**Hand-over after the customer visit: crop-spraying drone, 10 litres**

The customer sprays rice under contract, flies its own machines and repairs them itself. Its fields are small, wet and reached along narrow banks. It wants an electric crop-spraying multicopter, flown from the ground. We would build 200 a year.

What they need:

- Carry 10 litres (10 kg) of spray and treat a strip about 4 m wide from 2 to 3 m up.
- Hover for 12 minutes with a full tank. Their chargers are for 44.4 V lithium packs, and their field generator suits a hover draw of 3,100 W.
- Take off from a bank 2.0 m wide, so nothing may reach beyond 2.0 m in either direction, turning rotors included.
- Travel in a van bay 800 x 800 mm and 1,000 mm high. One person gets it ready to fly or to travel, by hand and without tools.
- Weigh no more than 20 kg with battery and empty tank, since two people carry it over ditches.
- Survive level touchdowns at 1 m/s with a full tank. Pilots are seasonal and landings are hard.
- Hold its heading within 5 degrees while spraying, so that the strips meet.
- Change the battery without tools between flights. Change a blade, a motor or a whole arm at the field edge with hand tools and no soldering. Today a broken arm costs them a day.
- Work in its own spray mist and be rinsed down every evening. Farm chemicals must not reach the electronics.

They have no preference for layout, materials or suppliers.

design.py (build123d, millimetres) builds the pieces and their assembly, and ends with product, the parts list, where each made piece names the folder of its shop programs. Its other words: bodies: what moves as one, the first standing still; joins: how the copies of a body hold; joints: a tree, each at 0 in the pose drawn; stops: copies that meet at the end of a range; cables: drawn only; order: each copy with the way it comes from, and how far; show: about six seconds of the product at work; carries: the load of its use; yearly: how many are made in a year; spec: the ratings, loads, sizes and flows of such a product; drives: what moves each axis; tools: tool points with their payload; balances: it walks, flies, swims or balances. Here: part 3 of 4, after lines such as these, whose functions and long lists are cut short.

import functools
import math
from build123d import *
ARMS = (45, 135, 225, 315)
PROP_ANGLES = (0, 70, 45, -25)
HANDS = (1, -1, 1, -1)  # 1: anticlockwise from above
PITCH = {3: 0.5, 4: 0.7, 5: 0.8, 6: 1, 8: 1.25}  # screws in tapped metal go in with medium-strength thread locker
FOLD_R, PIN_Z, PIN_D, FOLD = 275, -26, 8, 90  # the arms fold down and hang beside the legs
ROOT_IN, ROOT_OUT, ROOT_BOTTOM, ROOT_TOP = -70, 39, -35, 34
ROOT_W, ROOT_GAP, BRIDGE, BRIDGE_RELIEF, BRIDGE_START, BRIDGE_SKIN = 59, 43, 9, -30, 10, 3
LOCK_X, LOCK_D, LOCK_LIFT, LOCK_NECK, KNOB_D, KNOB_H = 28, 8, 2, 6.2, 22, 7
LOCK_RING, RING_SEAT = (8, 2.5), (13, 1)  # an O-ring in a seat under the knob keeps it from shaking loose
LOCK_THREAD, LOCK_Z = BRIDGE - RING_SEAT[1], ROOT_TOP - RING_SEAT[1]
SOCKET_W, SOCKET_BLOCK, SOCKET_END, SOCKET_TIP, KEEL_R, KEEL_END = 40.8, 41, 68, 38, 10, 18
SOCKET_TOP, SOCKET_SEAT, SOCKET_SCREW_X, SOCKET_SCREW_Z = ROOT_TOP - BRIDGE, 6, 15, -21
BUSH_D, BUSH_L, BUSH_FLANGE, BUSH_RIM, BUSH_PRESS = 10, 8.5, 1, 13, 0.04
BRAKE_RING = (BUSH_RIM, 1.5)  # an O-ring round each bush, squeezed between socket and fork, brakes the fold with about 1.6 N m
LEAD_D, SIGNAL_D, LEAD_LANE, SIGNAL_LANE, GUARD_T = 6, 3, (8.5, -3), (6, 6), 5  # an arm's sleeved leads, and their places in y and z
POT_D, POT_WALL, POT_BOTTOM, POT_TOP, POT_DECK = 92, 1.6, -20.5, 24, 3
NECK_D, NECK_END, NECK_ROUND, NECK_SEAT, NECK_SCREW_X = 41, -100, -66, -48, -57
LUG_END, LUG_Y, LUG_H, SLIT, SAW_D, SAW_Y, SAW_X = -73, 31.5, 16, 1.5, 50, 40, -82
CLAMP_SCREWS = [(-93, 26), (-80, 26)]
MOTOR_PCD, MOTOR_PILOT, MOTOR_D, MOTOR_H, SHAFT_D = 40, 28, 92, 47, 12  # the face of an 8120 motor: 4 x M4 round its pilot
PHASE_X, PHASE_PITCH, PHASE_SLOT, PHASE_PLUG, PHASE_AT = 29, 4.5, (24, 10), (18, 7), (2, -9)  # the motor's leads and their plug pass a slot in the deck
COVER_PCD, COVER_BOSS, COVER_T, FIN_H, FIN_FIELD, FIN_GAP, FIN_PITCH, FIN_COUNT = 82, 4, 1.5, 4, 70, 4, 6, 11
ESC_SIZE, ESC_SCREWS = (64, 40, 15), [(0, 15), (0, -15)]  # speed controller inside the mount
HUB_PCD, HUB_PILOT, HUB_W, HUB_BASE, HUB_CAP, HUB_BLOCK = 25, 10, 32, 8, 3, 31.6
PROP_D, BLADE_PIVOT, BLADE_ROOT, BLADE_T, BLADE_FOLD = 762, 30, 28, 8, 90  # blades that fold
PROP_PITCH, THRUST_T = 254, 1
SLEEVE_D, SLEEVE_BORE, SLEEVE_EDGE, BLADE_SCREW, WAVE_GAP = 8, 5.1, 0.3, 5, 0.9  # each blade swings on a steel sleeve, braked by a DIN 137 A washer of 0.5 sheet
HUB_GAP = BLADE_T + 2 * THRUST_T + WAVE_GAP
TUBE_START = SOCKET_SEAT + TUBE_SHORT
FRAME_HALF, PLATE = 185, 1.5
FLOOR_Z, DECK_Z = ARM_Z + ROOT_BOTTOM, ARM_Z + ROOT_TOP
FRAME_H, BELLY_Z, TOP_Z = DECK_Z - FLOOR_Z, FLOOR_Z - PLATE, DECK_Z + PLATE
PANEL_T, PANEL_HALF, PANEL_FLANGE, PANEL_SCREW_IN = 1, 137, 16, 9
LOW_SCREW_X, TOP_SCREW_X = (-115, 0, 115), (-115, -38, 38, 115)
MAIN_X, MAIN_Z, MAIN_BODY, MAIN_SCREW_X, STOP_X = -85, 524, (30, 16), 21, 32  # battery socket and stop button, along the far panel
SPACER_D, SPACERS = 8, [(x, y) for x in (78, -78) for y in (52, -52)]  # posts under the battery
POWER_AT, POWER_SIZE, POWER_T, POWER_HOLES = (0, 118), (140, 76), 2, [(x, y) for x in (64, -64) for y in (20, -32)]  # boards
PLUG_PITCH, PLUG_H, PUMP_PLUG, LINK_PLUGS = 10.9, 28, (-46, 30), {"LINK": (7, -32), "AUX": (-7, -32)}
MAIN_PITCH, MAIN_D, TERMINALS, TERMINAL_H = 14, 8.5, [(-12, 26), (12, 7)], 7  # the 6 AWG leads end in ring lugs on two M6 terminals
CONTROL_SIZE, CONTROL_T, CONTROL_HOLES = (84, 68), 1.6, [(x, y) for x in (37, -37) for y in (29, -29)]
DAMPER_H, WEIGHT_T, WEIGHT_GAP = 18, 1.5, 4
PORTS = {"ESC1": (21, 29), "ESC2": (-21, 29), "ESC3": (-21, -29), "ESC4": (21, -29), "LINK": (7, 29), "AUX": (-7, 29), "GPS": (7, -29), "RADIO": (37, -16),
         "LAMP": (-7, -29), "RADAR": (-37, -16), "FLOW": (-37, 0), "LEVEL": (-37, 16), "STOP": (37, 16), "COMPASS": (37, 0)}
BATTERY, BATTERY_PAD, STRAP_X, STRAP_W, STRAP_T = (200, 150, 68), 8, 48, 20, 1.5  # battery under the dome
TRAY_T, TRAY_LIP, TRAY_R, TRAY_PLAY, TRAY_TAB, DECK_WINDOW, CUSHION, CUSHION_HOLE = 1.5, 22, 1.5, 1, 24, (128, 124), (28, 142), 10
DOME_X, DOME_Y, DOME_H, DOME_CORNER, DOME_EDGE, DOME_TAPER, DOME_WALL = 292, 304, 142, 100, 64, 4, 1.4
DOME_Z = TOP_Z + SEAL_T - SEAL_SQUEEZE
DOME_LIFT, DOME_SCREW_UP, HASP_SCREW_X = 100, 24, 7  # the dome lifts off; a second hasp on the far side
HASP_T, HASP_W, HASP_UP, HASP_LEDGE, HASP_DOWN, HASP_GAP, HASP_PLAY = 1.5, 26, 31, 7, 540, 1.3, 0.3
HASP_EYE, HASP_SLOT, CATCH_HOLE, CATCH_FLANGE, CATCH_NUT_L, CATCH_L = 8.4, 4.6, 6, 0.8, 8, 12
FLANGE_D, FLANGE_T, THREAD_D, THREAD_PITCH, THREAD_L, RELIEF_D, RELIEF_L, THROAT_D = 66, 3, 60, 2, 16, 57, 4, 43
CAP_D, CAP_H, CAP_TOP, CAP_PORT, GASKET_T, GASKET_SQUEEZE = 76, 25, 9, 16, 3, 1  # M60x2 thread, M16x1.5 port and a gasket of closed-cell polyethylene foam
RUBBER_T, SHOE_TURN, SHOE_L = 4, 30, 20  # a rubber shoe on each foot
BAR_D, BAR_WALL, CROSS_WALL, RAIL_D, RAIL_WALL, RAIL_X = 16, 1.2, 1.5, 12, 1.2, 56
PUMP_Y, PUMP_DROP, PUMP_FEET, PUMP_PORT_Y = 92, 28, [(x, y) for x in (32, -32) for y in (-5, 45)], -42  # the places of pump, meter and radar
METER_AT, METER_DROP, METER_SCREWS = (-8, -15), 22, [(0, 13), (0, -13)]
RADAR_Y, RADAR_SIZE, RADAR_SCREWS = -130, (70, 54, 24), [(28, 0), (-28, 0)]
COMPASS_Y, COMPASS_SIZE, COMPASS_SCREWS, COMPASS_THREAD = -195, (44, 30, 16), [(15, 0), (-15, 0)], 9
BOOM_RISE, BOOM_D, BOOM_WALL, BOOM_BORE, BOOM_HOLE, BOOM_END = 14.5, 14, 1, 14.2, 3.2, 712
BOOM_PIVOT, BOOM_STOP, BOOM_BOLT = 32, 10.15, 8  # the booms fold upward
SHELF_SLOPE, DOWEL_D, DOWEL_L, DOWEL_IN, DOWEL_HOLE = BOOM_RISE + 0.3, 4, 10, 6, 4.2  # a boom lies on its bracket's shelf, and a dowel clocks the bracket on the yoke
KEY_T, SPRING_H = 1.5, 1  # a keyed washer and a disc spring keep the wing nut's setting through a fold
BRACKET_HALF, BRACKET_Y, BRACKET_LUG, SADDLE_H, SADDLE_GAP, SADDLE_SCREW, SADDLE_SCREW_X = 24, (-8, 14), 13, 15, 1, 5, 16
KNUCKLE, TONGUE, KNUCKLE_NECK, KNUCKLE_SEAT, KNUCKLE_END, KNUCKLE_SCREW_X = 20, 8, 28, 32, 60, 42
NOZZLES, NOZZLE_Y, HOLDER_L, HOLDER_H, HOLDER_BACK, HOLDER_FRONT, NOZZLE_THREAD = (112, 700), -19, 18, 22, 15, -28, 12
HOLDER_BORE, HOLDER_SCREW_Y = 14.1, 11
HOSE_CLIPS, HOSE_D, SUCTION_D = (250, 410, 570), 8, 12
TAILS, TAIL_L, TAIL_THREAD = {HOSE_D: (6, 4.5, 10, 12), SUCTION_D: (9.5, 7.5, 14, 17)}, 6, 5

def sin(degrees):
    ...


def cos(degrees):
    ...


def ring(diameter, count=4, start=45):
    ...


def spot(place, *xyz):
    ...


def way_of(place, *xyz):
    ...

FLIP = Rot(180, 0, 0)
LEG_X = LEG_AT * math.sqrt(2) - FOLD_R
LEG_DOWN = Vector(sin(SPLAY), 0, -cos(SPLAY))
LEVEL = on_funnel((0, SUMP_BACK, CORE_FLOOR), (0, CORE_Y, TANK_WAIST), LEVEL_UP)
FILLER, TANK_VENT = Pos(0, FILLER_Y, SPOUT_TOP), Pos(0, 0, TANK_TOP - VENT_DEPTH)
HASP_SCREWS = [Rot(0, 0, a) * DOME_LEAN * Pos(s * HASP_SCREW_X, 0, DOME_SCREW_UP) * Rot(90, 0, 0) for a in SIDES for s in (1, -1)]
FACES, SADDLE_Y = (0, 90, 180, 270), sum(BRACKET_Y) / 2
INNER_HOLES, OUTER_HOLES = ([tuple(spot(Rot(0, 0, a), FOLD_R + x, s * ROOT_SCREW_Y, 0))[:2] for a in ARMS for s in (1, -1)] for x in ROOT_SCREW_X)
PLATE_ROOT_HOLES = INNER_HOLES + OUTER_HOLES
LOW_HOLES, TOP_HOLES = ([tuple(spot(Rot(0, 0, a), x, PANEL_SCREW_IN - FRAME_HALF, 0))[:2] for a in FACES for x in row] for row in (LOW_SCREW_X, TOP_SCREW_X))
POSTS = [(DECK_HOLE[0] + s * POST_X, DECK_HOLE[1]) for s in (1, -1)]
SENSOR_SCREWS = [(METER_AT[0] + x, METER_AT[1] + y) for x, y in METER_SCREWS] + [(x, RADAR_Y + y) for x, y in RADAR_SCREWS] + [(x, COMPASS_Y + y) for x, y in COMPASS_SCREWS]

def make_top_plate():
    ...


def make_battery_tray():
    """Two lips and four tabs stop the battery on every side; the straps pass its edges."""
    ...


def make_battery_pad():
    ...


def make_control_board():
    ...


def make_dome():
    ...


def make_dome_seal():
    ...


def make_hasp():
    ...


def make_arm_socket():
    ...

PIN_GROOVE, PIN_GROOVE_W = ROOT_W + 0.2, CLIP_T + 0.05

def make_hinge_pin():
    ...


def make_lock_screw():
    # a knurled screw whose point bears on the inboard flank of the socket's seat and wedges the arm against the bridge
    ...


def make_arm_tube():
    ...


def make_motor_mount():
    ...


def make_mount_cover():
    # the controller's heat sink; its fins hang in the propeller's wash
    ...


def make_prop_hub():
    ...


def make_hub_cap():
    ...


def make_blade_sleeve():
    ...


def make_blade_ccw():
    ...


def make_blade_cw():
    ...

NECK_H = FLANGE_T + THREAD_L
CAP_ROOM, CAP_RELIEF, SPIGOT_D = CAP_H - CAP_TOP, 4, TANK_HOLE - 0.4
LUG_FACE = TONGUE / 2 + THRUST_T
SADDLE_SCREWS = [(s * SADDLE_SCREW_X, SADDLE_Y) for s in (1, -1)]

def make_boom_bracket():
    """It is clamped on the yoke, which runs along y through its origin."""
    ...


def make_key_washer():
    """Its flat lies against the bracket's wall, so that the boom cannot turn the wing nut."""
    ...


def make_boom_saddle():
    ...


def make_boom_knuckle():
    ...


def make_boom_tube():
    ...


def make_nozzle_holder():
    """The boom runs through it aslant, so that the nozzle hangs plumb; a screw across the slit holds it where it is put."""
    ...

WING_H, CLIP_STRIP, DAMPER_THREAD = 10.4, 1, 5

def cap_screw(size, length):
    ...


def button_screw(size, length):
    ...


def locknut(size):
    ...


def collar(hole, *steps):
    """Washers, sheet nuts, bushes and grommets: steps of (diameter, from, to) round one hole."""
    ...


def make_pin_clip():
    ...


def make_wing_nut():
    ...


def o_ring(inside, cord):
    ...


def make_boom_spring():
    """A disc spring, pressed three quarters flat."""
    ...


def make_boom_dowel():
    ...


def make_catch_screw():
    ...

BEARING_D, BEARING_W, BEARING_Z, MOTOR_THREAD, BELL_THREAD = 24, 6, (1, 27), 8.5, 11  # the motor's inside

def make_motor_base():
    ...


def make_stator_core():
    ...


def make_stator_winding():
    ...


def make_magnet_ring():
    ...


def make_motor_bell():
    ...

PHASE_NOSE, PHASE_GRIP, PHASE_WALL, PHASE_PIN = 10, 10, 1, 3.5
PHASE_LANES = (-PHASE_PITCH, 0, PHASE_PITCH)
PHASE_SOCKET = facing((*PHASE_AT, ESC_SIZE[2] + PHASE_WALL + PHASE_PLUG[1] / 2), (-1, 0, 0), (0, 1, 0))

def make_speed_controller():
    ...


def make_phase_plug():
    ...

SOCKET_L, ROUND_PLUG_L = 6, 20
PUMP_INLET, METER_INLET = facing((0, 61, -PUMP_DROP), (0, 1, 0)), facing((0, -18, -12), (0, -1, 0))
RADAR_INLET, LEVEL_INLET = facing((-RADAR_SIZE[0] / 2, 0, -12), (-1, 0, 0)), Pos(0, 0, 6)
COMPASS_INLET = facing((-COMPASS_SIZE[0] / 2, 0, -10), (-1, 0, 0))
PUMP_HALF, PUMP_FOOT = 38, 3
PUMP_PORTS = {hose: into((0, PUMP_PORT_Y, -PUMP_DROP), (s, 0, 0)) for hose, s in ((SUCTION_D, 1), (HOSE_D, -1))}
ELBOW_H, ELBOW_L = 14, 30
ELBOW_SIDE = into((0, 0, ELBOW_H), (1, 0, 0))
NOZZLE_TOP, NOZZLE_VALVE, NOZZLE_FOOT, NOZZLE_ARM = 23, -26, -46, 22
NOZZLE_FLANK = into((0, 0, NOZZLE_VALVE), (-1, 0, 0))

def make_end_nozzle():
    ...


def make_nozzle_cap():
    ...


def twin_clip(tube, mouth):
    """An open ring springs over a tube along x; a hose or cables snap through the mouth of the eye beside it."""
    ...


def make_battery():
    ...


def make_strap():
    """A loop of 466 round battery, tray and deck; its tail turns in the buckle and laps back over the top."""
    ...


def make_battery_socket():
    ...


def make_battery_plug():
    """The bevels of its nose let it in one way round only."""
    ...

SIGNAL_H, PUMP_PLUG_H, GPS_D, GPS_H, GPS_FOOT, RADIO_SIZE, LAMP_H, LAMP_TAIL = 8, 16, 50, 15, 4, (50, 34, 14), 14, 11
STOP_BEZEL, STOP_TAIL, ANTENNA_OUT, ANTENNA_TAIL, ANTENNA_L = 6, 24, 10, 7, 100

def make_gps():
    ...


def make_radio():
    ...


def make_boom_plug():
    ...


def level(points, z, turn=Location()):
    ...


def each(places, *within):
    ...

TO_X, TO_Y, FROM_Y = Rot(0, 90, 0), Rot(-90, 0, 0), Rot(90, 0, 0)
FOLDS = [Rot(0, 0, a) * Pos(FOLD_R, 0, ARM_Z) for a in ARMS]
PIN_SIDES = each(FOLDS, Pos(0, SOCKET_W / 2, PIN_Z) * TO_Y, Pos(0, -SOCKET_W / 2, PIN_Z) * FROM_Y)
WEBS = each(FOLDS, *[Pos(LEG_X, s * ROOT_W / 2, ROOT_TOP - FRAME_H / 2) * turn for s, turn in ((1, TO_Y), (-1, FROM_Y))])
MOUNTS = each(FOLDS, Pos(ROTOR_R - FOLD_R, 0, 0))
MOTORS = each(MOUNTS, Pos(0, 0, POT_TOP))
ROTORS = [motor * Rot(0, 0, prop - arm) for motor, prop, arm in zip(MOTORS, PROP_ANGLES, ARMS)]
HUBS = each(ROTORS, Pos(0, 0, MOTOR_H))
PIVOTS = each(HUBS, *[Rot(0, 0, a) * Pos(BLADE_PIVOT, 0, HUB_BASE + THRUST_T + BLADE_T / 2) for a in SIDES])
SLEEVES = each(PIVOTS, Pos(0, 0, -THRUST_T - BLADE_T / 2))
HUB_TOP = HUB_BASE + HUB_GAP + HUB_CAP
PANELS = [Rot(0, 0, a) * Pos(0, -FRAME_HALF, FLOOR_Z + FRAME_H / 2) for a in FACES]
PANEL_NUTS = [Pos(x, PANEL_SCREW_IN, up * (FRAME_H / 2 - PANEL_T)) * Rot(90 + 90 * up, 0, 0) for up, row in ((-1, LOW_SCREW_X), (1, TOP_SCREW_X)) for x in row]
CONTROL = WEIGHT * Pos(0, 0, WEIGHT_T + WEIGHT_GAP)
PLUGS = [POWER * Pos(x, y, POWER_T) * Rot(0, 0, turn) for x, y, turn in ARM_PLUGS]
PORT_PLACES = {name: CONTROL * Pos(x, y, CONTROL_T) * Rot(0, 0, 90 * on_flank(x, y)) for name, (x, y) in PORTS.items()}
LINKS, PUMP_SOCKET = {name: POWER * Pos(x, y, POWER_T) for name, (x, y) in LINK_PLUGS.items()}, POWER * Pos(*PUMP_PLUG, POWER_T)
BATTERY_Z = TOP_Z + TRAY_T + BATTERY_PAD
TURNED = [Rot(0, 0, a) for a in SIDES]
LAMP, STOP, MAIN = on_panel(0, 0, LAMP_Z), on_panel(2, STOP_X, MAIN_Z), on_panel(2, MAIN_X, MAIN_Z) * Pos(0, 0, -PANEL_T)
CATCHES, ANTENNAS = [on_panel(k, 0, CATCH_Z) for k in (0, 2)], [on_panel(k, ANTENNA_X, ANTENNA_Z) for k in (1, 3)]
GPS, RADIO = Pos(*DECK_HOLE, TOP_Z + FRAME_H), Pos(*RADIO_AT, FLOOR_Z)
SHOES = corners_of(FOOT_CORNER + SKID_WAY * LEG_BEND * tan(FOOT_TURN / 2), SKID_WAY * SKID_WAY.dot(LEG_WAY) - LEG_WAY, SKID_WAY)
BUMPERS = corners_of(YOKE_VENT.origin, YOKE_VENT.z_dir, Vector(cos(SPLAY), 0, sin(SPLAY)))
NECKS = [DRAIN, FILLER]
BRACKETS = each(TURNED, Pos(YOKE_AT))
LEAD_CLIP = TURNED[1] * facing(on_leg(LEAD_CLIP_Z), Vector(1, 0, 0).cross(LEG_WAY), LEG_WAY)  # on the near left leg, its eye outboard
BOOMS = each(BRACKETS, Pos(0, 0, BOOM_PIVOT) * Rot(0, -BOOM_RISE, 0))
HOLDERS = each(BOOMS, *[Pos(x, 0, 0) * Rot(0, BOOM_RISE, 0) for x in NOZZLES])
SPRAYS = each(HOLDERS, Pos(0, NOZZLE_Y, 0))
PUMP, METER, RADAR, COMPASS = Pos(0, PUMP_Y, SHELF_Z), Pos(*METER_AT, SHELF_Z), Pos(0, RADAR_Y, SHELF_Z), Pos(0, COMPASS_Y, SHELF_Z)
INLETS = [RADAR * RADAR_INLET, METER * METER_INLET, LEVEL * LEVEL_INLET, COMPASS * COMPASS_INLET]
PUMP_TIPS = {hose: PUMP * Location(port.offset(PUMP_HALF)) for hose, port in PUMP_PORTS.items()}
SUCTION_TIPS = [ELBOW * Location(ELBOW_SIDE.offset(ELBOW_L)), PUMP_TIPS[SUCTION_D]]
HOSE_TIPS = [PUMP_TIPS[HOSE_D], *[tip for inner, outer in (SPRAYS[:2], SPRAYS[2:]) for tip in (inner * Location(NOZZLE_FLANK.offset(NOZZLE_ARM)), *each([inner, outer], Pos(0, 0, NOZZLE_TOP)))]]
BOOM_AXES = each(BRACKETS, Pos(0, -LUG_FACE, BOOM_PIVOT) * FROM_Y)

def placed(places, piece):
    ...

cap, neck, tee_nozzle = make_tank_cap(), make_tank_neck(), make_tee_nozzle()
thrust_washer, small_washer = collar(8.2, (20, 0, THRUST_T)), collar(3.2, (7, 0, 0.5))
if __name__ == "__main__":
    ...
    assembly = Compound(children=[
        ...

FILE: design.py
        CONTROL * make_control_board(),  # Control board-1
        *placed(each([CONTROL], *level(CONTROL_HOLES, CONTROL_T)), button_screw(3, 12)),  # Control screw
        Pos(0, 0, DECK_Z) * make_top_plate(),  # Top plate-1
        *placed(level(PLATE_ROOT_HOLES, TOP_Z), button_screw(4, 10)),  # Deck screw
        *placed(level(POSTS, DECK_Z, FLIP) + level(POSTS, TOP_Z + FRAME_H + GPS_FOOT), button_screw(4, 10)),  # Post screw
        GPS * make_gps(),  # Satellite receiver-1
        RADIO * make_radio(),  # Radio receiver-1
        MAIN * make_battery_socket(),  # Battery socket-1
        *placed([MAIN * Pos(s * MAIN_SCREW_X, 0, PANEL_T) for s in (1, -1)], button_screw(3, 8)),  # Socket screw
        MAIN * make_battery_plug(),  # Battery plug-1
        Pos(0, 0, TOP_Z) * make_battery_tray(),  # Battery tray-1
        *placed(level(SPACERS, TOP_Z + TRAY_T), button_screw(4, 12)),  # Tray screw
        *placed(each(TURNED, Pos(SPACERS[0][0], 0, TOP_Z + TRAY_T)), make_battery_pad()),  # Battery pad
        Pos(0, 0, BATTERY_Z) * make_battery(),  # Battery-1
        *placed(each(TURNED, Pos(STRAP_X, 0, DECK_Z)), make_strap()),  # Strap
        Pos(0, 0, TOP_Z) * make_dome_seal(),  # Dome seal-1
        Pos(0, 0, DOME_Z) * make_dome(),  # Dome-1
        *placed(each(TURNED, Pos(0, -FRAME_HALF, TOP_Z)), make_hasp()),  # Hasp
        *placed(HASP_SCREWS, collar(3.2, (10, HASP_GAP - 1.5, HASP_GAP))),  # Sealing washer
        *placed(each(HASP_SCREWS, Pos(0, 0, HASP_GAP + HASP_T)), button_screw(3, 10)),  # Dome screw
        *placed(each(HASP_SCREWS, Pos(0, 0, -DOME_WALL) * FLIP), small_washer),  # Dome washer
        *placed(each(HASP_SCREWS, Pos(0, 0, -DOME_WALL - 0.5) * FLIP), locknut(3)),  # Dome nut
        *placed(each(CATCHES, Pos(0, 0, CATCH_FLANGE)), make_catch_screw()),  # Catch screw
        *placed(FOLDS, make_arm_socket()),  # Arm socket
        *placed(PIN_SIDES, collar(PIN_D + 0.03, (BUSH_D + BUSH_PRESS, -BUSH_L, 0), (BUSH_RIM, 0, BUSH_FLANGE))),  # Bush
        *placed(each(PIN_SIDES, Pos(0, 0, (ROOT_GAP - SOCKET_W) / 4)), o_ring(*BRAKE_RING)),  # Brake ring
        *placed(each(FOLDS, Pos(0, ROOT_W / 2, PIN_Z) * TO_Y), make_hinge_pin()),  # Hinge pin
        *placed(each(FOLDS, Pos(0, ROOT_W / 2 - PIN_GROOVE - 0.02, PIN_Z) * FROM_Y * Rot(0, 0, 90)), make_pin_clip()),  # Pin clip
        *placed(each(FOLDS, Pos(LOCK_X, 0, LOCK_Z + LOCK_LIFT)), make_lock_screw()),  # Lock screw
        *placed(each(FOLDS, Pos(LOCK_X, 0, LOCK_Z + LOCK_LIFT / 2)), o_ring(*LOCK_RING)),  # Lock ring
        *placed(each(FOLDS, Pos(TUBE_START, 0, 0)), make_arm_tube()),  # Arm tube
        *placed(each(FOLDS, Pos(SOCKET_SCREW_X, 0, SOCKET_SCREW_Z) * FLIP), cap_screw(4, 45)),  # Socket bolt
        *placed(MOUNTS, make_motor_mount()),  # Motor mount
        *placed(each(MOUNTS, *level(CLAMP_SCREWS, LUG_H / 2)), cap_screw(4, 16)),  # Clamp screw
        *placed(each(MOUNTS, Pos(NECK_SCREW_X, 0, NECK_D / 2)), cap_screw(4, 50)),  # Mount bolt
        *placed(each(MOUNTS, Pos(NECK_SCREW_X, 0, POT_BOTTOM) * FLIP), locknut(4)),  # Mount nut
        *placed(each(MOUNTS, *level(ring(MOTOR_PCD), POT_TOP - POT_DECK, FLIP)), cap_screw(4, 10)),  # Motor screw
        *placed(each(MOUNTS, Pos(0, 0, POT_BOTTOM)), make_mount_cover()),  # Mount cover
        *placed(each(MOUNTS, Pos(0, 0, POT_BOTTOM)), make_speed_controller()),  # Speed controller
        *placed(each(MOUNTS, Pos(0, 0, POT_BOTTOM) * PHASE_SOCKET), make_phase_plug()),  # Phase plug
        *placed(each(MOUNTS, *level(ring(COVER_PCD) + ESC_SCREWS, POT_BOTTOM - COVER_T, FLIP)), button_screw(3, 8)),  # Cover screw
        *placed(MOTORS, make_motor_base()),  # Motor base
        *placed(MOTORS, make_stator_core()),  # Stator core
        *placed(MOTORS, make_stator_winding()),  # Stator winding

        *placed(each(MOTORS, *[Pos(0, 0, z) for z in BEARING_Z]), collar(15.9, (BEARING_D, 0, BEARING_W))),  # Bearing outer ring
        *placed(each(MOTORS, *[Pos(0, 0, z) for z in BEARING_Z]), collar(SHAFT_D, (15.8, 0, BEARING_W))),  # Bearing inner ring
        *placed(ROTORS, make_motor_bell()),  # Motor bell
        *placed(ROTORS, make_magnet_ring()),  # Magnet ring
        *placed(MOTORS, collar(SHAFT_D - 1, (15.5, 0, 1))),  # Shaft ring
        *placed(HUBS, make_prop_hub()),  # Prop hub
        *placed(each(HUBS, Pos(0, 0, HUB_TOP - HUB_CAP)), make_hub_cap()),  # Hub cap
        *placed(each(HUBS, *level(ring(HUB_PCD), HUB_TOP)), cap_screw(4, 30)),  # Hub screw
        *placed([p for k, p in enumerate(PIVOTS) if HANDS[k // 2] > 0], make_blade_ccw()),  # Blade CCW
        *placed([p for k, p in enumerate(PIVOTS) if HANDS[k // 2] < 0], make_blade_cw()),  # Blade CW
        *placed(SLEEVES, make_blade_sleeve()),  # Blade sleeve
        *placed(each(SLEEVES, Location(), Pos(0, 0, THRUST_T + BLADE_T)), thrust_washer),  # Blade washer
        *placed(each(SLEEVES, Pos(0, 0, HUB_GAP - WAVE_GAP)), collar(8.4, (16, 0, 0.5))),  # Wave washer
        *placed(each(SLEEVES, Pos(0, 0, HUB_GAP + HUB_CAP)), button_screw(BLADE_SCREW, 20)),  # Blade screw
        *placed(BRACKETS, make_boom_bracket()),  # Boom bracket
        *placed(each(BRACKETS, Pos(0, SADDLE_Y, BAR_D / 2 + DOWEL_IN - DOWEL_L)), make_boom_dowel()),  # Boom dowel
        *placed(BRACKETS, make_boom_saddle()),  # Boom saddle
        *placed(each(BRACKETS, *level(SADDLE_SCREWS, -SADDLE_H, FLIP)), cap_screw(SADDLE_SCREW, 22)),  # Saddle screw
        *placed(each(BRACKETS, Pos(0, BRACKET_Y[1], BOOM_PIVOT) * TO_Y), cap_screw(BOOM_BOLT, 35)),  # Boom bolt
        *placed(each(BRACKETS, *[Pos(0, y, BOOM_PIVOT) * FROM_Y for y in (LUG_FACE, -TONGUE / 2)]), thrust_washer),  # Boom washer
        *placed(BOOM_AXES, make_key_washer()),  # Key washer
        *placed(each(BOOM_AXES, Pos(0, 0, KEY_T)), make_boom_spring()),  # Boom spring
        *placed(each(BOOM_AXES, Pos(0, 0, KEY_T + SPRING_H) * Rot(0, 0, 45)), make_wing_nut()),  # Wing nut
        *placed(BOOMS, make_boom_knuckle()),  # Boom knuckle
        *placed(BOOMS, make_boom_tube()),  # Boom tube
        *placed(each(BOOMS, Pos(KNUCKLE_SCREW_X, KNUCKLE / 2, 0) * TO_Y), button_screw(3, 25)),  # Knuckle screw
        *placed(each(BOOMS, Pos(KNUCKLE_SCREW_X, -KNUCKLE / 2, 0) * FROM_Y), locknut(3)),  # Knuckle nut
        *placed(HOLDERS, make_nozzle_holder()),  # Nozzle holder
        *placed(each(HOLDERS, Pos(0, HOLDER_SCREW_Y, HOLDER_H / 2)), cap_screw(3, 16)),  # Holder screw
        *placed(SPRAYS[0::2], tee_nozzle),  # Tee nozzle
        *placed(SPRAYS[1::2], make_end_nozzle()),  # End nozzle
        *placed(each(SPRAYS, Pos(0, 0, NOZZLE_FOOT)), make_nozzle_cap()),  # Nozzle cap
        *placed(each(BOOMS, *[Pos(x, 0, 0) for x in HOSE_CLIPS]), twin_clip(BOOM_D, 6)),  # Hose clip
        *placed(each(BOOMS, Pos(BOOM_END, 0, 0) * TO_X), make_boom_plug()),  # Boom plug
    ])


# ================================================================ the product
def named(piece, *numbers):
    return [f"{piece}-{n}" for n in numbers]


def run(piece, count, batch=0):
    """The batch-th lot of count copies."""
    return named(piece, *range(batch * count + 1, (batch + 1) * count + 1))


def made(material, finish, **more):
    return {"material": material, "finish": finish, **more}


def bought(name, finish=None, grams=None, **more):
    return {"bought": name, **({"finish": finish} if finish else {}), **({"grams": grams} if grams else {}), **more}


def thread(size, start, way, length, male=False, pitch=None):
    return {"male": male, "d": size, "pitch": pitch or PITCH[size], "from": list(start), "to": list(Vector(start) + Vector(way) * length)}


ABOVE, BELOW = (0, 0, 1), (0, 0, -1)
ALLOY, SHEET, STRONG, STAINLESS, STEEL_SHEET = "aluminium 6061-T6", "aluminium 5052-H32", "aluminium 7075-T6", "stainless steel 303", "stainless steel 304"
RED, BLACK, GREY, POWDER = "#b3172b anodised aluminium", "#1c1c1f anodised aluminium", "#7d8080 anodised aluminium", "black paint"
MOTOR = "brushless outrunner motor 8120, 100 rpm/V, 48 V 2800 W"
PUMP_UNIT = "diaphragm pump with brushless motor 48 V 60 W 3.5 bar IP67"
STOP_UNIT = "latching mushroom stop button M16, two break contacts 30 V 1 A, IP67"
MADE = {
    # the landing gear is bent and welded soft, and aged to T6 as one
    **{name: made(ALLOY, POWDER) for name in ("Leg frame", "Leg lug", "Boom yoke", "Side bar", "Cross bar", "Rail")},
    **{name: made(ALLOY, BLACK) for name in ("Nozzle holder", "Spacer")},
    "Boom knuckle": made(STRONG, RED),
    **{name: made(ALLOY, RED) for name in ("Arm root", "Arm socket", "Motor mount", "Mount cover", "Prop hub", "Hub cap", "Boom bracket", "Boom saddle")},
    **{name: made(ALLOY, GREY) for name in ("Bottom plate", "Top plate")},
    **{name: made(SHEET, GREY) for name in ("Side panel", "Rear panel", "Lamp panel", "Battery tray", "Pump tray", "Hasp")},
    **{name: made(STAINLESS, "stainless steel") for name in ("Hinge pin", "Lock screw", "Blade sleeve")},
    **{name: made(STEEL_SHEET, "stainless steel") for name in ("Damper plate", "Key washer")},
    **{name: made("foam", "black foam") for name in ("Tank pad", "Battery pad", "Dome seal", "Corner seal", "Splash guard")},
    "Dome": made("ASA", "white plastic"),
    "Tank": made("HDPE", "#f3efe0 plastic"),
    "Tank neck": made("HDPE", "#f3efe0 plastic", threads=[thread(THREAD_D, (0, 0, NECK_H), BELOW, THREAD_L - RELIEF_L, True, THREAD_PITCH)]),
    "Tank cap": made("PP", "#b3172b plastic", threads=[thread(THREAD_D, (0, 0, 0), ABOVE, CAP_ROOM - CAP_RELIEF, False, THREAD_PITCH)]),
    "Cap gasket": made("foam", "white foam"),
    **{name: made("FR4", "green") for name in ("Power board", "Control board")},
}
MADE["Lock screw"]["threads"] = [thread(LOCK_D, (0, 0, -LOCK_LIFT), BELOW, LOCK_THREAD, True)]
MADE["Arm root"]["threads"] = [thread(LOCK_D, (LOCK_X, 0, LOCK_Z), BELOW, LOCK_THREAD)]
STANDARD = {
    "ISO7380 M3x6": ("Low panel screw", "Top panel screw", "Board screw", "Damper screw"),
    "ISO7380 M3x8": ("Sensor screw", "Socket screw", "Cover screw"), "ISO7380 M3x10": ("Dome screw",), "ISO7380 M3x12": ("Control screw",), "ISO7380 M6x8": ("Terminal screw",),
    "ISO7380 M3x25": ("Knuckle screw",), "ISO4762 M3x16": ("Holder screw",),
    "ISO7380 M4x10": ("Pump screw", "Floor screw", "Deck screw", "Post screw"), "ISO7380 M4x12": ("Tray screw",), "ISO7380 M4x8": ("Rail screw",), "ISO7380 M5x20": ("Blade screw",),
    "ISO4762 M4x10": ("Motor screw",), "ISO4762 M4x16": ("Clamp screw",), "ISO4762 M4x30": ("Hub screw",), "ISO4762 M5x22": ("Saddle screw",),
    "ISO4762 M4x45": ("Socket bolt",), "ISO4762 M4x50": ("Mount bolt",), "ISO4762 M4x12": ("Leg bolt",), "ISO4762 M8x35": ("Boom bolt",), "ISO2338 4x10": ("Boom dowel",),
    "ISO10511 M3": ("Dome nut", "Knuckle nut"), "ISO10511 M4": ("Rail nut", "Pump nut", "Mount nut"), "ISO4035 M6": ("Antenna nut",),
    "ISO7089 M3": ("Dome washer",), "DIN137 M8": ("Wave washer",), "DIN6799 6": ("Pin clip",), "CLINCH M3": ("Panel nut",), "STANDOFF M3x8": ("Standoff",),
}


def threads_on(place, size, pitch, low, high):
    return thread(size, spot(place, 0, 0, low), way_of(place, 0, 0, 1), high - low, True, pitch)


def tail_thread(hose, tip, at):
    return threads_on(Location(at), TAILS[hose][2], 1, tip - TAIL_L - TAIL_THREAD, tip - TAIL_L)


def inlet_thread(place, size):
    return threads_on(place, size, 1, 0, SOCKET_L)


BOUGHT = {
    **{name: bought(size, "stainless steel") for size, names in STANDARD.items() for name in names},
    "Motor base": bought(MOTOR, BLACK, 85, threads=[thread(4, (x, y, 0), ABOVE, MOTOR_THREAD) for x, y in ring(MOTOR_PCD)]),
    "Stator core": bought(MOTOR, "steel", 135),
    "Stator winding": bought(MOTOR, "copper", 115),
    "Bearing outer ring": bought(MOTOR, "steel", 7),
    "Bearing inner ring": bought(MOTOR, "steel", 4),
    "Motor bell": bought(MOTOR, RED, 75, threads=[thread(4, (x, y, MOTOR_H), BELOW, BELL_THREAD) for x, y in ring(HUB_PCD)]),
    "Magnet ring": bought(MOTOR, "#2b1a1e paint", 165),
    "Shaft ring": bought(MOTOR, "steel", 1),
    "Speed controller": bought("potted field-oriented speed controller 48 V 80 A, 120 A peak", "black plastic", 85, threads=[thread(3, (x, y, 0), ABOVE, 8) for x, y in ESC_SCREWS]),
    "Phase plug": bought("keyed three-pole motor plug, 80 A", "yellow plastic", 6),
    "Arm tube": bought("roll-wrapped carbon tube 35 x 31, cut to length and cross-drilled", "black plastic", 119),
    "Boom tube": bought("roll-wrapped carbon tube 14 x 12, cut to length and cross-drilled", "black plastic", 43),
    "Foot shoe": bought("clip-on rubber profile for 18 mm tube, wall 4, 48 long", "black rubber", 12, material="rubber EPDM"),
    "Arm bumper": bought("clip-on rubber profile for 16 mm tube, wall 4, 25 long", "black rubber", 6, material="rubber EPDM"),
    "Blade CCW": bought("folding propeller blade 30 x 10 inch, carbon-filled nylon, anticlockwise", "black plastic", 70),
    "Blade CW": bought("folding propeller blade 30 x 10 inch, carbon-filled nylon, clockwise", "black plastic", 70),
    "Blade washer": bought("nylon thrust washer 8.2 x 20 x 1", "white plastic", 0.3, material="PA6"),
    "Boom washer": bought("phenolic friction washer 8.2 x 20 x 1", "#5a3a22 plastic", 0.4),
    "Boom spring": bought("disc spring DIN 2093 A 16, 16 x 8.2 x 0.9", "stainless steel", 1),
    "Wing nut": bought("wing nut M8 with nylon insert", "stainless steel", 15, threads=[thread(BOOM_BOLT, (0, 0, 0), ABOVE, WING_H)]),
    "Bush": bought("polymer flanged plain bush 8 x 10 x 9.5", "dark grey plastic", 0.5, material="acetal (POM)"),
    "Lock ring": bought("ORING 8x2.5", "black rubber", material="rubber EPDM"),
    "Brake ring": bought("ORING 13x1.5", "black rubber", material="rubber EPDM"),
    "Rail clip": bought("one-ear pipe clip for 12 mm tube", "stainless steel", 3),
    "Lead clip": bought("nylon twin clip 18 and 8 mm", "black plastic", 1, material="PA6", flexible=True),
    "Pump": bought(PUMP_UNIT, "black plastic", 290, threads=[inlet_thread(PUMP_INLET, 12), *[tail_thread(hose, PUMP_HALF, port) for hose, port in PUMP_PORTS.items()]]),
    "Pump rotor": bought(PUMP_UNIT, "steel", 100),
    "Flow meter": bought("turbine flow meter 5 V, 0.3 to 6 L/min, 8 mm push-in ports", "black plastic", 35, threads=[inlet_thread(METER_INLET, 8), *[thread(3, (x, y, 0), BELOW, 9) for x, y in METER_SCREWS]]),
    "Hose tee": bought("push-in run tee with stem, 8 mm", "black plastic", 9),
    "Radar": bought("radar altimeter 24 GHz 5 V 1 W IP67", "light grey plastic", 75, threads=[inlet_thread(RADAR_INLET, 8), *[thread(3, (x, y, 0), BELOW, 9) for x, y in RADAR_SCREWS]]),
    "Compass": bought("three-axis compass 5 V 0.2 W IP67, CAN with terminator", "black plastic", 25,
                      threads=[inlet_thread(COMPASS_INLET, 8), *[thread(3, (x, y, 0), BELOW, COMPASS_THREAD) for x, y in COMPASS_SCREWS]]),
    "Level switch": bought("optical level switch 5 V, push-in stem 10 mm", "black plastic", 6, threads=[inlet_thread(LEVEL_INLET, 8)]),
    **{name: bought("snap-in tank grommet 10 x 14", "black rubber", 1, material="rubber FKM") for name in ("Level seal", "Breather seal")},
    **{name: bought(f"sealed round plug M{size}, {rating}, IP67", "black plastic", grams, threads=[thread(size, (0, 0, 0), ABOVE, SOCKET_L, False, 1)])
       for name, size, rating, grams in (("Sensor plug", 8, "four poles 3 A", 3), ("Pump connector", 12, "three poles 4 A", 6))},
    **{name: bought(f"union nut M{TAILS[hose][2]}x1 for {hose} mm tube", "black plastic", grams, material="acetal (POM)", threads=[thread(TAILS[hose][2], (0, 0, -TAIL_L), BELOW, TAIL_THREAD, False, 1)])
       for name, hose, grams in (("Hose nut", HOSE_D, 0.9), ("Suction nut", SUCTION_D, 1.7))},
    "Strainer": bought("basket strainer 47 x 36, 50 mesh", "black plastic", 6, material="PP"),
    "Outlet elbow": bought("swivel hose elbow M16x1.5 to 12 mm hose, with sealing ring", "black plastic", 8, material="PP",
                           threads=[thread(CAP_PORT, (0, 0, 0), BELOW, 8, True, 1.5), tail_thread(SUCTION_D, ELBOW_L, ELBOW_SIDE)]),
    "Cap plug": bought("blanking plug M16x1.5, with sealing ring", "black plastic", 3, material="PP", threads=[thread(CAP_PORT, (0, 0, 0), BELOW, 8, True, 1.5)]),
    "Breather": bought("tank breather valve with splash membrane, push-in stem 10 mm", "black plastic", 2, material="PP"),
    **{name: bought(f"{kind} nozzle body M12 with lock nut and anti-drip valve, 8 mm hose", "black plastic", 16, material="acetal (POM)",
                    threads=[thread(NOZZLE_THREAD, (0, 0, -HOLDER_H / 2), ABOVE, HOLDER_H - 1, True, 1.75), tail_thread(HOSE_D, NOZZLE_TOP, Plane.XY), *flank])
       for name, kind, flank in (("Tee nozzle", "through", [tail_thread(HOSE_D, NOZZLE_ARM, NOZZLE_FLANK)]), ("End nozzle", "end", []))},
    "Nozzle cap": bought("quick nozzle cap with flat-fan tip 110-015", "#4fbf8b plastic", 5, material="acetal (POM)"),
    "Hose clip": bought("nylon twin clip 14 and 8 mm", "black plastic", 1, material="PA6", flexible=True),
    "Battery": bought("lithium-polymer battery 12S 44.4 V 16 Ah, 15 C and 30 C in bursts, in a hard plastic case with 300 A fuse, protection board and thermistor", "dark grey plastic", 4200),
    "Strap": bought("hook-and-loop cinch strap 20 x 650 with buckle", "black fabric", 15, material="fabric", flexible=True),
    "Battery socket": bought("keyed anti-spark panel socket, 8 mm poles, 180 A, 300 A in bursts", "black plastic", 24, threads=[thread(3, (s * MAIN_SCREW_X, 0, 0), BELOW, 7) for s in (1, -1)]),
    "Battery plug": bought("keyed anti-spark plug, 8 mm poles, 180 A, 300 A in bursts", "yellow plastic", 22),
    "Board terminal": bought("solder-in brass terminal M6, 180 A, 300 A in bursts", "tin", 6, threads=[thread(6, (0, 0, 0), BELOW, TERMINAL_H + POWER_T)]),
    "Ring lug": bought("tubular copper cable lug 6 AWG, M6, with shrink sleeve", "tin", 5),
    "Arm plug": bought("XT90 plug and board socket, 90 A", "yellow plastic", 14),
    "Pump plug": bought("MR30 three-pole plug and board socket, 15 A", "yellow plastic", 3),
    "Signal plug": bought("JST PH four-pole plug and board socket", "white plastic", 0.4),
    "Damper": bought("hollow silicone damper ball 13 x 18, 0.35 N/mm, for 20 to 40 g, M3 both ends", "blue rubber", 1.2, material="silicone",
                     threads=[thread(3, (0, 0, 0), ABOVE, DAMPER_THREAD), thread(3, (0, 0, DAMPER_H), BELOW, DAMPER_THREAD)]),
    "Board spacer": bought("nylon spacer 3.2 x 6 x 4", "white plastic", 0.1, material="PA6"),
    "Grommet": bought("split grommet 7 x 14 x 1.5", "black rubber", 0.8, material="rubber EPDM"),
    "Satellite receiver": bought("satellite receiver 5 V 0.5 W", "black plastic", 33),
    "Radio receiver": bought("control and telemetry radio 2.4 GHz 5 V 1 W, on an adhesive pad", "black plastic", 20),
    "Antenna": bought("panel whip antenna 2.4 GHz, M6 stud, with MMCX lead", "black plastic", 6, threads=[thread(6, (0, 0, 0), BELOW, ANTENNA_TAIL, True)]),
    "Stop switch": bought(STOP_UNIT, "black plastic", 10, threads=[thread(16, (0, 0, 0), BELOW, LAMP_TAIL, True, 1.5)]),
    "Stop button": bought(STOP_UNIT, "red plastic", 3),
    **{name: bought("nylon lock nut M16x1.5", "black plastic", 1.3, material="PA6", threads=[thread(16, (0, 0, 0), ABOVE, 5, False, 1.5)]) for name in ("Lamp nut", "Switch nut")},
    "Lamp": bought("LED status lamp 5 V 1 W, M16x1.5, IP67", "#d8d2b8 plastic", 18, threads=[thread(16, (0, 0, 0), BELOW, LAMP_TAIL, True, 1.5)]),
    "Sealing washer": bought("sealing washer 3.2 x 10 x 1.5", "black rubber", 0.1, material="rubber EPDM"),
    "Boom plug": bought("ribbed plug for 14 mm tube, wall 1 to 1.5", "black plastic", 0.6, material="LDPE"),
    "Catch nut": bought("blind rivet nut M4, flat head, as set", "stainless steel", 1.5, set=True, threads=[thread(4, (0, 0, CATCH_FLANGE), BELOW, CATCH_NUT_L + CATCH_FLANGE)]),
    "Catch screw": bought("knurled thumb screw DIN 464 M4x12 with nylon locking patch", "stainless steel", 8, threads=[thread(4, (0, 0, 0), BELOW, CATCH_L, True)]),
}
STATOR = [("Motor base", 1), ("Stator core", 1), ("Stator winding", 1), ("Bearing outer ring", 2)]
BELL = [("Motor bell", 1), ("Magnet ring", 1), ("Shaft ring", 1), ("Bearing inner ring", 2)]


def lots(batch, *kinds):
    return [copy for piece, count in kinds for copy in run(piece, count, batch)]


def blade_name(k):
    return f"Blade {'CCW' if HANDS[k // 2] > 0 else 'CW'}-{2 * (k // 4) + k % 2 + 1}"


def hinge(name, on, place, axis, **more):
    return {"name": name, "type": "hinge", "on": on, "moves": name, "at": list(place.position), "axis": list(way_of(place, *axis)), **more}


def put(copies, way, travel=30, **more):
    return {"put": [copies] if isinstance(copies, str) else copies, "from": list(way), "travel": travel, **more}


def one_by_one(copies, places, way, travel=30):
    return [put(copy, way_of(place, *way), travel) for copy, place in zip(copies, places)]


def group(name, first, steps, way, travel):
    """Built aside on its first piece, and then put on."""
    return [{"group": name, "steps": [{"put": [first]}, *steps]}, put("@" + name, way, travel)]


bodies = {"frame": ["Leg frame-1"], "dome": ["Dome-1", *lots(0, ("Hasp", 2), ("Sealing washer", 4), ("Dome screw", 4), ("Dome washer", 4), ("Dome nut", 4))],
          "catch 1": ["Catch screw-1"], "catch 2": ["Catch screw-2"], "filler cap": ["Tank cap-2", "Cap gasket-2", "Cap plug-1"], "pump": ["Pump rotor-1"]}
LOCK_TURN, LOCK_OUT, CATCH_TURN, CATCH_OUT, CAP_TURN = 4 * 360, 7 * 360, 4 * 360, 18 * 360, 6 * 360
ACROSS = [(arm - prop) % 180 - 90 for arm, prop in zip(ARMS, PROP_ANGLES)]  # each hub across its arm, for folding
# and its blades laid back along the arm
STOWED = [{f"blade {k + 1}{name}": s * round(sin(PROP_ANGLES[k] + ACROSS[k] - ARMS[k])) * BLADE_FOLD for name, s in (("a", 1), ("b", -1))} for k in range(4)]
joints = [
    hinge("pump", "frame", PUMP * Pos(0, 0, -PUMP_DROP), (0, 1, 0)),
    *[{**hinge(f"catch {n}", "frame", catch, ABOVE, range=[0, CATCH_OUT], comes_out=True), "type": "screw", "pitch": PITCH[4]} for n, catch in enumerate(CATCHES, 1)],
    # a hand holds the dome only while it is off; in flight the two catch screws hold it through its hasps
    {**hinge("dome", "frame", Pos(0, 0, DOME_Z), ABOVE, range=[0, DOME_LIFT], comes_out=True, after={"catch 1": CATCH_TURN, "catch 2": CATCH_TURN}, holds_by="hand"), "type": "slide"},
    {**hinge("filler cap", "frame", FILLER, ABOVE, range=[0, CAP_TURN], comes_out=True), "type": "screw", "pitch": THREAD_PITCH},
]
stops = [{"joint": "dome", "at": 0, "between": ["Dome-1", "Dome seal-1"]}]
SIDE_OF = [1 if cos(a) > 0 else 2 for a in ARMS]  # the leg frame and yoke under each arm
PANEL_NAMES = ("Lamp panel-1", "Side panel-1", "Rear panel-1", "Side panel-2")
POWER_PLUGS, CONTROL_PLUGS = [*run("Arm plug", 4), "Pump plug-1", *run("Signal plug", len(LINKS))], run("Signal plug", len(LINKS) + len(PORTS))[len(LINKS):]
joins = [
    # TIG welds
    *[[f"{bar}-{n}", f"Leg frame-{n}", "weld"] for bar in ("Side bar", "Boom yoke") for n in (1, 2)],
    *[[f"{a}-{m}", f"{b}-{n}", "weld"] for a, b in (("Cross bar", "Leg frame"), ("Rail", "Cross bar")) for m in (1, 2) for n in (1, 2)],
    *[[lug, f"Leg frame-{n}", "weld"] for lug, n in zip(run("Leg lug", 4), SIDE_OF)],
    # spin welds
    *[[neck, "Tank-1", "weld"] for neck in run("Tank neck", 2)],
    ["Strainer-2", "Tank neck-2", "rests"], ["Level seal-1", "Tank-1", "snap"], ["Level switch-1", "Level seal-1", "press"],
    ["Breather seal-1", "Tank-1", "snap"], ["Breather-1", "Breather seal-1", "press"],
    *[[f"{sleeve}-{k + 1}", f"{tube}-{n}", "glue"] for sleeve, tube in (("Foot shoe", "Leg frame"), ("Arm bumper", "Boom yoke")) for k, n in enumerate(SIDE_OF)],
    *[[foam, f"Arm root-{k + 1}", "glue"] for k in range(4) for foam in lots(k, ("Corner seal", 2), ("Splash guard", 1))],
    ["Hose tee-1", "Flow meter-1", "press"],  # the meter's push-in collet holds the stem and lets it go
    ["Battery plug-1", "Battery socket-1", "press"],  # its sprung contacts hold it, and a hand pulls it out
    *[[nut, side, "crimp"] for nut, side in zip(run("Catch nut", 2), PANEL_NAMES[::2])],
    *[[nut, side, "press"] for k, side in enumerate(PANEL_NAMES) for nut in run("Panel nut", len(PANEL_NUTS), k)],
    *[[clip, f"Rail-{k // 2 + 1}", "clamp"] for k, clip in enumerate(run("Rail clip", 4))], ["Lead clip-1", "Leg frame-2", "clamp"],
    *[[post, "Bottom plate-1", "press"] for post in run("Standoff", 4)],
    *[[pad, "Bottom plate-1", "glue"] for pad in run("Tank pad", 2)], *[[pad, "Battery tray-1", "glue"] for pad in run("Battery pad", 2)],
    ["Dome seal-1", "Top plate-1", "glue"], ["Radio receiver-1", "Bottom plate-1", "glue"],
    *[[strap, "Battery-1", "tie"] for strap in run("Strap", 2)],  # closed by hook and loop
    *[[terminal, "Power board-1", "solder"] for terminal in run("Board terminal", 2)],
    # each of these is a soldered socket drawn as one with the plug that pulls out of it
    *[[plug, "Power board-1", "solder"] for plug in POWER_PLUGS], *[[plug, "Control board-1", "solder"] for plug in CONTROL_PLUGS],
]
drives = [{"joint": "pump", "by": ["Pump-1", "Pump rotor-1"], "rated": 0.16, "peak": 0.4, "speed": 18000, "brake": False}]
for k, (fold, rotor) in enumerate(zip(FOLDS, ROTORS)):
    n = k + 1
    bodies[f"lock {n}"] = [f"Lock screw-{n}"]
    bodies[f"arm {n}"] = lots(k, ("Arm socket", 1), ("Bush", 2), ("Brake ring", 2), ("Arm tube", 1), ("Socket bolt", 1), ("Motor mount", 1), ("Clamp screw", 2), ("Mount bolt", 1), ("Mount nut", 1), ("Motor screw", 4),
                              ("Mount cover", 1), ("Speed controller", 1), ("Phase plug", 1), ("Cover screw", 6), *STATOR)
    bodies[f"rotor {n}"] = lots(k, *BELL, ("Prop hub", 1), ("Hub cap", 1), ("Hub screw", 4), ("Blade sleeve", 2), ("Blade washer", 4), ("Wave washer", 2), ("Blade screw", 2))
    joints += [
        {**hinge(f"lock {n}", "frame", fold * Pos(LOCK_X, 0, ROOT_TOP), ABOVE, range=[0, LOCK_OUT], comes_out=True), "type": "screw", "pitch": PITCH[LOCK_D]},
        hinge(f"arm {n}", "frame", fold * Pos(0, 0, PIN_Z), (0, 1, 0), range=[0, FOLD], after={f"lock {n}": LOCK_TURN, f"rotor {n}": HANDS[k] * ACROSS[k], **STOWED[k]},
              holds_by=[f"Lock screw-{n}", f"Arm socket-{n}"]),
        hinge(f"rotor {n}", f"arm {n}", rotor, (0, 0, HANDS[k])),
    ]
    stops += [{"joint": f"arm {n}", "at": 0, "between": [f"Arm socket-{n}", f"Arm root-{n}"]}, {"joint": f"arm {n}", "at": FOLD, "between": [f"Arm tube-{n}", f"Arm bumper-{n}"]}]
    joins += [[f"Arm tube-{n}", f"Arm socket-{n}", "glue"], [f"Motor mount-{n}", f"Arm tube-{n}", "clamp"], *[[bush, f"Arm socket-{n}", "press"] for bush in run("Bush", 2, k)],
              [f"Phase plug-{n}", f"Speed controller-{n}", "press"]]  # its sprung contacts hold it, and a hand pulls it out
    # 0.095 N m an ampere in the windings: 37 A without end, 68 A at peak torque, which at full speed takes 70 A from the battery
    drives.append({"joint": f"rotor {n}", "by": [f"Stator core-{n}", f"Magnet ring-{n}"], "rated": 3.5, "peak": 6.5, "speed": 23400, "brake": False})
for k, pivot in enumerate(PIVOTS):
    name = f"blade {k // 2 + 1}{'ab'[k % 2]}"
    bodies[name] = [blade_name(k)]
    joints.append(hinge(name, f"rotor {k // 2 + 1}", pivot, ABOVE, range=[-BLADE_FOLD, BLADE_FOLD], holds_by=[f"Blade washer-{2 * k + 2}", blade_name(k)]))
    stops += [{"joint": name, "at": end, "between": [blade_name(k), f"Prop hub-{k // 2 + 1}"]} for end in (-BLADE_FOLD, BLADE_FOLD)]
BOOM_NUTS = [named("Hose nut", 2, 3, 4), named("Hose nut", 5, 6, 7)]
for k, boom in enumerate(BOOMS):
    n = k + 1
    bodies[f"boom {n}"] = lots(k, ("Boom knuckle", 1), ("Boom tube", 1), ("Knuckle screw", 1), ("Knuckle nut", 1), ("Nozzle holder", 2), ("Holder screw", 2), ("Tee nozzle", 1),
                               ("End nozzle", 1), ("Nozzle cap", 2), ("Hose clip", len(HOSE_CLIPS)), ("Boom plug", 1)) + BOOM_NUTS[k]
    # the disc spring presses the friction washers with 1 kN, which holds 4.5 N m; the wing nut is set once
    joints.append(hinge(f"boom {n}", "frame", boom, (0, -1, 0), range=[0, 90 - BOOM_RISE], holds_by=[f"Boom washer-{2 * k + 1}", f"Boom knuckle-{n}"]))
    stops += [{"joint": f"boom {n}", "at": end, "between": [f"Boom knuckle-{n}", f"Boom bracket-{n}"]} for end in (0, 90 - BOOM_RISE)]
    joins += [[f"Boom tube-{n}", f"Boom knuckle-{n}", "glue"], [f"Boom saddle-{n}", f"Boom yoke-{n}", "clamp"], [f"Boom plug-{n}", f"Boom tube-{n}", "press"],
              [f"Boom dowel-{n}", f"Boom bracket-{n}", "press"], *[[clip, f"Boom tube-{n}", "clamp"] for clip in lots(k, ("Hose clip", len(HOSE_CLIPS)), ("Nozzle holder", 2))]]
    joins += [[f"Nozzle cap-{2 * k + 1}", f"Tee nozzle-{n}", "press"], [f"Nozzle cap-{2 * k + 2}", f"End nozzle-{n}", "press"]]  # quarter-turn bayonets on a gasket


def side_steps(k):
    """A side's bars slide up between the splayed legs."""
    path = [list(way_of(TURNED[k], *LEG_DOWN * 16)), list(way_of(TURNED[k], 50, 0, 0))]
    return [*[{"put": [f"{bar}-{k + 1}"], "path": path} for bar in ("Side bar", "Boom yoke")], put([lug for lug, n in zip(run("Leg lug", 4), SIDE_OF) if n == k + 1], ABOVE)]


def neck_steps(k):
    out = way_of(NECKS[k], *ABOVE)
    return [put(f"{piece}-{k + 1}", out, 45) for piece in ("Tank neck", "Strainer", "Cap gasket", "Tank cap")] + [put(("Outlet elbow-1", "Cap plug-1")[k], out)]


def panel_steps(k):
    nuts, out = run("Panel nut", len(PANEL_NUTS), k), way_of(PANELS[k], 0, -1, 0)
    steps = [put(nuts[:len(LOW_SCREW_X)], ABOVE, 8), put(nuts[len(LOW_SCREW_X):], BELOW, 8)]
    if k % 2 == 0:
        steps += [put(f"Catch nut-{k // 2 + 1}", out, 20)]
    else:
        steps += [put(f"Antenna-{k // 2 + 1}", out), put(f"Antenna nut-{k // 2 + 1}", -out)]
    if k == 0:
        steps += [put("Lamp-1", out), put("Lamp nut-1", -out)]
    if k == 2:
        steps += [put(["Stop switch-1", "Stop button-1"], out), put("Switch nut-1", -out), put("Battery socket-1", -out), put(run("Socket screw", 2), out)]
    return group(f"panel {k + 1}", PANEL_NAMES[k], steps, out, 40)


def arm_steps(k):
    """The controller's leads go through the tube, plug first, before the cross bolts."""
    n, out, side = k + 1, way_of(FOLDS[k], 1, 0, 0), way_of(FOLDS[k], 0, 1, 0)
    covers, bushes, rings = run("Cover screw", 6, k), run("Bush", 2, k), run("Brake ring", 2, k)
    controller = [put(f"Speed controller-{n}", ABOVE), put(covers[4:], BELOW), put(f"Phase plug-{n}", -out, 20)]
    steps = [put(lots(k, *STATOR, *BELL), ABOVE), put(run("Motor screw", 4, k), BELOW, 50), *group(f"controller {n}", f"Mount cover-{n}", controller, BELOW, 30), put(covers[:4], BELOW),
             put(f"Arm tube-{n}", -out, 60), put(f"Arm socket-{n}", -out, 70), put(f"Mount bolt-{n}", ABOVE, 55), put(f"Mount nut-{n}", BELOW), put(run("Clamp screw", 2, k), ABOVE),
             put(f"Socket bolt-{n}", BELOW, 60), put(bushes[0], side), put(bushes[1], -side), put(rings[0], side), put(rings[1], -side)]
    return [*group(f"arm {n}", f"Motor mount-{n}", steps, out, 60), put(f"Hinge pin-{n}", side, 66), put(f"Pin clip-{n}", BELOW, 20), put(f"Lock ring-{n}", ABOVE), put(f"Lock screw-{n}", ABOVE),
            put(f"Splash guard-{n}", ABOVE, 50)]


def boom_steps(k):
    n, out, side = k + 1, way_of(BOOMS[k], 1, 0, 0), way_of(BOOMS[k], 0, 1, 0)
    holders, washers = run("Nozzle holder", 2, k), run("Boom washer", 2, k)
    steps = [put(holders[0], -out, 110), *[put(clip, out, BOOM_END + 10 - x) for clip, x in zip(run("Hose clip", len(HOSE_CLIPS), k), HOSE_CLIPS)], put(holders[1], out, 40),
             put(run("Holder screw", 2, k), ABOVE), put([f"Tee nozzle-{n}", f"End nozzle-{n}"], BELOW, 40), put(run("Nozzle cap", 2, k), BELOW),
             *one_by_one(BOOM_NUTS[k], HOSE_TIPS[1 + 3 * k:], ABOVE, 14),
             put(f"Boom knuckle-{n}", -out, 40), put(f"Knuckle screw-{n}", side), put(f"Knuckle nut-{n}", -side), put(f"Boom plug-{n}", out)]
    return [*group(f"bracket {n}", f"Boom bracket-{n}", [put(f"Boom dowel-{n}", BELOW)], ABOVE, 30), put(f"Boom saddle-{n}", BELOW), put(run("Saddle screw", 2, k), BELOW),
            put(f"Boom bolt-{n}", side, 40), put(washers[0], -side), *group(f"boom {n}", f"Boom tube-{n}", steps, -side, 30),
            *[put(copy, -side) for copy in (washers[1], f"Key washer-{n}", f"Boom spring-{n}", f"Wing nut-{n}")]]


def prop_steps(k):
    washers = run("Blade washer", 4, k)
    steps = [put(copies, ABOVE) for copies in (run("Blade sleeve", 2, k), washers[0::2], [blade_name(2 * k), blade_name(2 * k + 1)], washers[1::2], run("Wave washer", 2, k),
                                               f"Hub cap-{k + 1}", run("Blade screw", 2, k))]
    return [*group(f"propeller {k + 1}", f"Prop hub-{k + 1}", steps, ABOVE, 30), put(run("Hub screw", 4, k), ABOVE, 40)]


FLOOR_SCREWS = run("Floor screw", len(INNER_HOLES + SPACERS))
order = [
    {"put": ["Leg frame-1"]}, *side_steps(0),
    *group("cross frame", "Cross bar-1", [put(run("Rail", 2), (0, -1, 0)), put("Cross bar-2", (0, -1, 0))], (-1, 0, 0), 40),
    *group("left side", "Leg frame-2", side_steps(1), (-1, 0, 0), 40),
    *one_by_one(run("Foot shoe", 4), SHOES, (-sin(SHOE_TURN / 2), 0, -cos(SHOE_TURN / 2))), *one_by_one(run("Arm bumper", 4), BUMPERS, (1, 0, 0)),
    *group("pump unit", "Pump tray-1", [put(["Pump-1", "Pump rotor-1"], BELOW), put(run("Pump screw", 4), ABOVE), put(run("Pump nut", 4), BELOW), put(["Flow meter-1", "Radar-1", "Compass-1"], BELOW),
                                        put(run("Sensor screw", len(SENSOR_SCREWS)), ABOVE), put("Hose tee-1", (1, 0, 0)), *one_by_one(["Suction nut-2", "Hose nut-1"], PUMP_TIPS.values(), ABOVE, 14)], BELOW, 40),
    put(run("Rail clip", 4), ABOVE), put(run("Rail screw", 4), ABOVE), put(run("Rail nut", 4), BELOW), put("Lead clip-1", way_of(LEAD_CLIP, 0, -1, 0)),
    *group("tank", "Tank-1", [*neck_steps(0), *neck_steps(1), *one_by_one(["Level seal-1", "Level switch-1", "Suction nut-1"], [LEVEL, LEVEL, SUCTION_TIPS[0]], ABOVE),
                              put("Breather seal-1", ABOVE), put("Breather-1", ABOVE)], ABOVE, 290),

    *group("floor", "Bottom plate-1", [
        put(run("Standoff", 4), BELOW), put(run("Arm root", 4) + run("Spacer", 4) + run("Damper", 4), ABOVE), put(FLOOR_SCREWS + run("Damper screw", 4), BELOW),
        *one_by_one(run("Corner seal", 8), WEBS, ABOVE, 10), put("Radio receiver-1", ABOVE),
        *[step for k in range(4) for step in panel_steps(k)], put(run("Low panel screw", len(LOW_HOLES)), BELOW), put(run("Grommet", 2), BELOW), put(run("Tank pad", 2), BELOW)], ABOVE, 40),
    *[{"put": run("Leg bolt", 2, k), "path": [[0, 0, -20], list(way_of(fold, 150, 0, 0))]} for k, fold in enumerate(FOLDS)],
    *one_by_one([*run("Sensor plug", len(INLETS)), "Pump connector-1"], [*INLETS, PUMP * PUMP_INLET], ABOVE, 10),
    *group("power", "Power board-1", [put(POWER_PLUGS + run("Board terminal", 2), ABOVE)], ABOVE, 80), put(run("Board screw", 4), ABOVE, 70),
    put(run("Ring lug", 2), ABOVE, 70), put(run("Terminal screw", 2), ABOVE, 70), put("Damper plate-1", ABOVE, 70), put(run("Board spacer", 4), ABOVE, 70),
    *group("control", "Control board-1", [put(CONTROL_PLUGS, ABOVE)], ABOVE, 80), put(run("Control screw", 4), ABOVE, 70),
    *[step for k in range(4) for step in arm_steps(k)],
    *group("deck", "Top plate-1", [put(["Spacer-5", "Spacer-6", "Grommet-3", "Dome seal-1"], ABOVE), put(run("Post screw", 2), BELOW), put("Satellite receiver-1", ABOVE),
                                   put(run("Post screw", 2, 1), ABOVE)], ABOVE, 40),
    put(run("Deck screw", len(PLATE_ROOT_HOLES)) + run("Top panel screw", len(TOP_HOLES)), ABOVE),
    put("Battery tray-1", ABOVE), put(run("Tray screw", 4), ABOVE), put(run("Battery pad", 2), ABOVE), put("Battery-1", ABOVE, 90), {"put": run("Strap", 2), "in_place": "threaded"},
    *group("dome", "Dome-1", [*one_by_one(run("Sealing washer", 4), HASP_SCREWS, ABOVE, 12), *one_by_one(run("Hasp", 2), CATCHES, ABOVE), *one_by_one(run("Dome screw", 4), HASP_SCREWS, ABOVE, 12),
                              *one_by_one(run("Dome washer", 4), HASP_SCREWS, BELOW, 12), *one_by_one(run("Dome nut", 4), HASP_SCREWS, BELOW, 12)], ABOVE, 110),
    *one_by_one(run("Catch screw", 2), CATCHES, ABOVE),
    *boom_steps(0), *boom_steps(1), *[step for k in range(4) for step in prop_steps(k)], put("Battery plug-1", way_of(MAIN, *ABOVE)),
]


def stop(place, point, way, body="frame"):
    return [body, list(spot(place, *point)), list(way_of(place, *way).normalized())]


def at(point, way):
    return stop(Location(), point, way)


def cable(diameter, finish, *through):
    return {"d": diameter, "finish": finish, "through": list(through)}


OUT, IN, FORE, AFT = (1, 0, 0), (-1, 0, 0), (0, 1, 0), (0, -1, 0)
POLES_FINISH = ("red rubber", "black rubber")
WIRE_Z, SIGNAL_Z = 551, 539  # the heights at which the leads leave their plugs
# the ways of the right arms' leads through the frame, by place and heading; the left arms' are their mirror images
FAR_WAY = [((77, 106, WIRE_Z), OUT), ((102, 81, 538), (0, -1, -0.6)), ((127, 55, 519), (1, 0, -0.4)), ((153, 82, 510), (-0.05, 1, 0)), ((139, 129, 520), (0.15, 1, 0.35))]
NEAR_WAY = [((28, 66, WIRE_Z), AFT), ((62, 32, WIRE_Z), (1, -0.2, 0)), ((148, -20, 538), (0, -1, -0.15)), ((110, -86, 529), (0, -1, -0.05))]
FAR_SIGNAL = [((33, 32, SIGNAL_Z), (1, 0.2, 0)), ((90, 32, 530), OUT), ((162, 58, 535), FORE), ((124, 112, 539), (0.1, 1, 0))]
NEAR_SIGNAL = [((22, -41, SIGNAL_Z), (0.1, -1, 0)), ((40, -110, 532), (0.2, -1, 0)), ((70, -156, 530), OUT), ((112, -128, 537), (1, 0.1, 0))]


def port(name):
    return stop(PORT_PLACES[name], (0, 0, SIGNAL_H), ABOVE)


def up_arm(k, y, z, end_z):
    """Through the splash guard, past the cross screws and along the tube to the speed controller."""
    arm = f"arm {k + 1}"
    return [stop(FOLDS[k], (LEG_X - GUARD_T, y, z), OUT), stop(FOLDS[k], (SOCKET_SCREW_X, y, z), OUT, arm), stop(MOUNTS[k], (NECK_END, y, z), OUT, arm),
            stop(MOUNTS[k], (NECK_SCREW_X, y, (z + end_z) / 2), (6, 0, -1), arm), stop(MOUNTS[k], (-ESC_SIZE[0] / 2, y, end_z), (6, 0, -1), arm)]


def phase_lead(k, lane):
    """It lies in three quarters of a turn, so that the cover can be lowered 60 before the plug is pulled."""
    x, y, z = spot(Pos(0, 0, POT_BOTTOM) * PHASE_SOCKET, 0, 0, PHASE_GRIP)
    way = [((PHASE_X + lane, 0, POT_TOP), BELOW), ((PHASE_X - 3 + lane, 13, 11), (-0.5, 1, -0.2)), ((0, PHASE_X - 1 + lane, 6), (-1, 0, -0.1)), ((x - 18 - lane, y + 18, 2), (0, -1, -0.1)), ((x, y - lane, z), OUT)]
    return cable(3.5, "black rubber", *[stop(MOUNTS[k], point, heading, f"arm {k + 1}") for point, heading in way])


def arm_leads(k):
    """Each lead lies in a loop in the frame, which pays out 50 as the arm folds."""
    side, leads = math.copysign(1, cos(ARMS[k])), []
    power, signal = ([(Vector(side * x, y, z), Vector(side * u, v, w)) for (x, y, z), (u, v, w) in way] for way in ((FAR_WAY, FAR_SIGNAL) if k < 2 else (NEAR_WAY, NEAR_SIGNAL)))
    lefts = [Vector(ABOVE).cross(heading).normalized() for _, heading in power]
    for pole, finish in zip((1, -1), POLES_FINISH):
        lane = pole * round(lefts[0].dot(way_of(PLUGS[k], *OUT)))
        way = [at(point + left * lane * PLUG_PITCH / 2, heading) for (point, heading), left in zip(power, lefts)]
        leads.append(cable(LEAD_D, finish, stop(PLUGS[k], (pole * PLUG_PITCH / 2, 0, PLUG_H), ABOVE), *way, *up_arm(k, lane * LEAD_LANE[0], LEAD_LANE[1], -10)))
    leads.append(cable(SIGNAL_D, "white plastic", port(f"ESC{k + 1}"), *[at(*point) for point in signal], *up_arm(k, SIGNAL_LANE[0], SIGNAL_LANE[1], -4)[:-1],
                       stop(MOUNTS[k], (-ESC_SIZE[0] / 2, 0, -8), (3, -1, -1), f"arm {k + 1}")))
    return leads + [phase_lead(k, lane) for lane in PHASE_LANES]
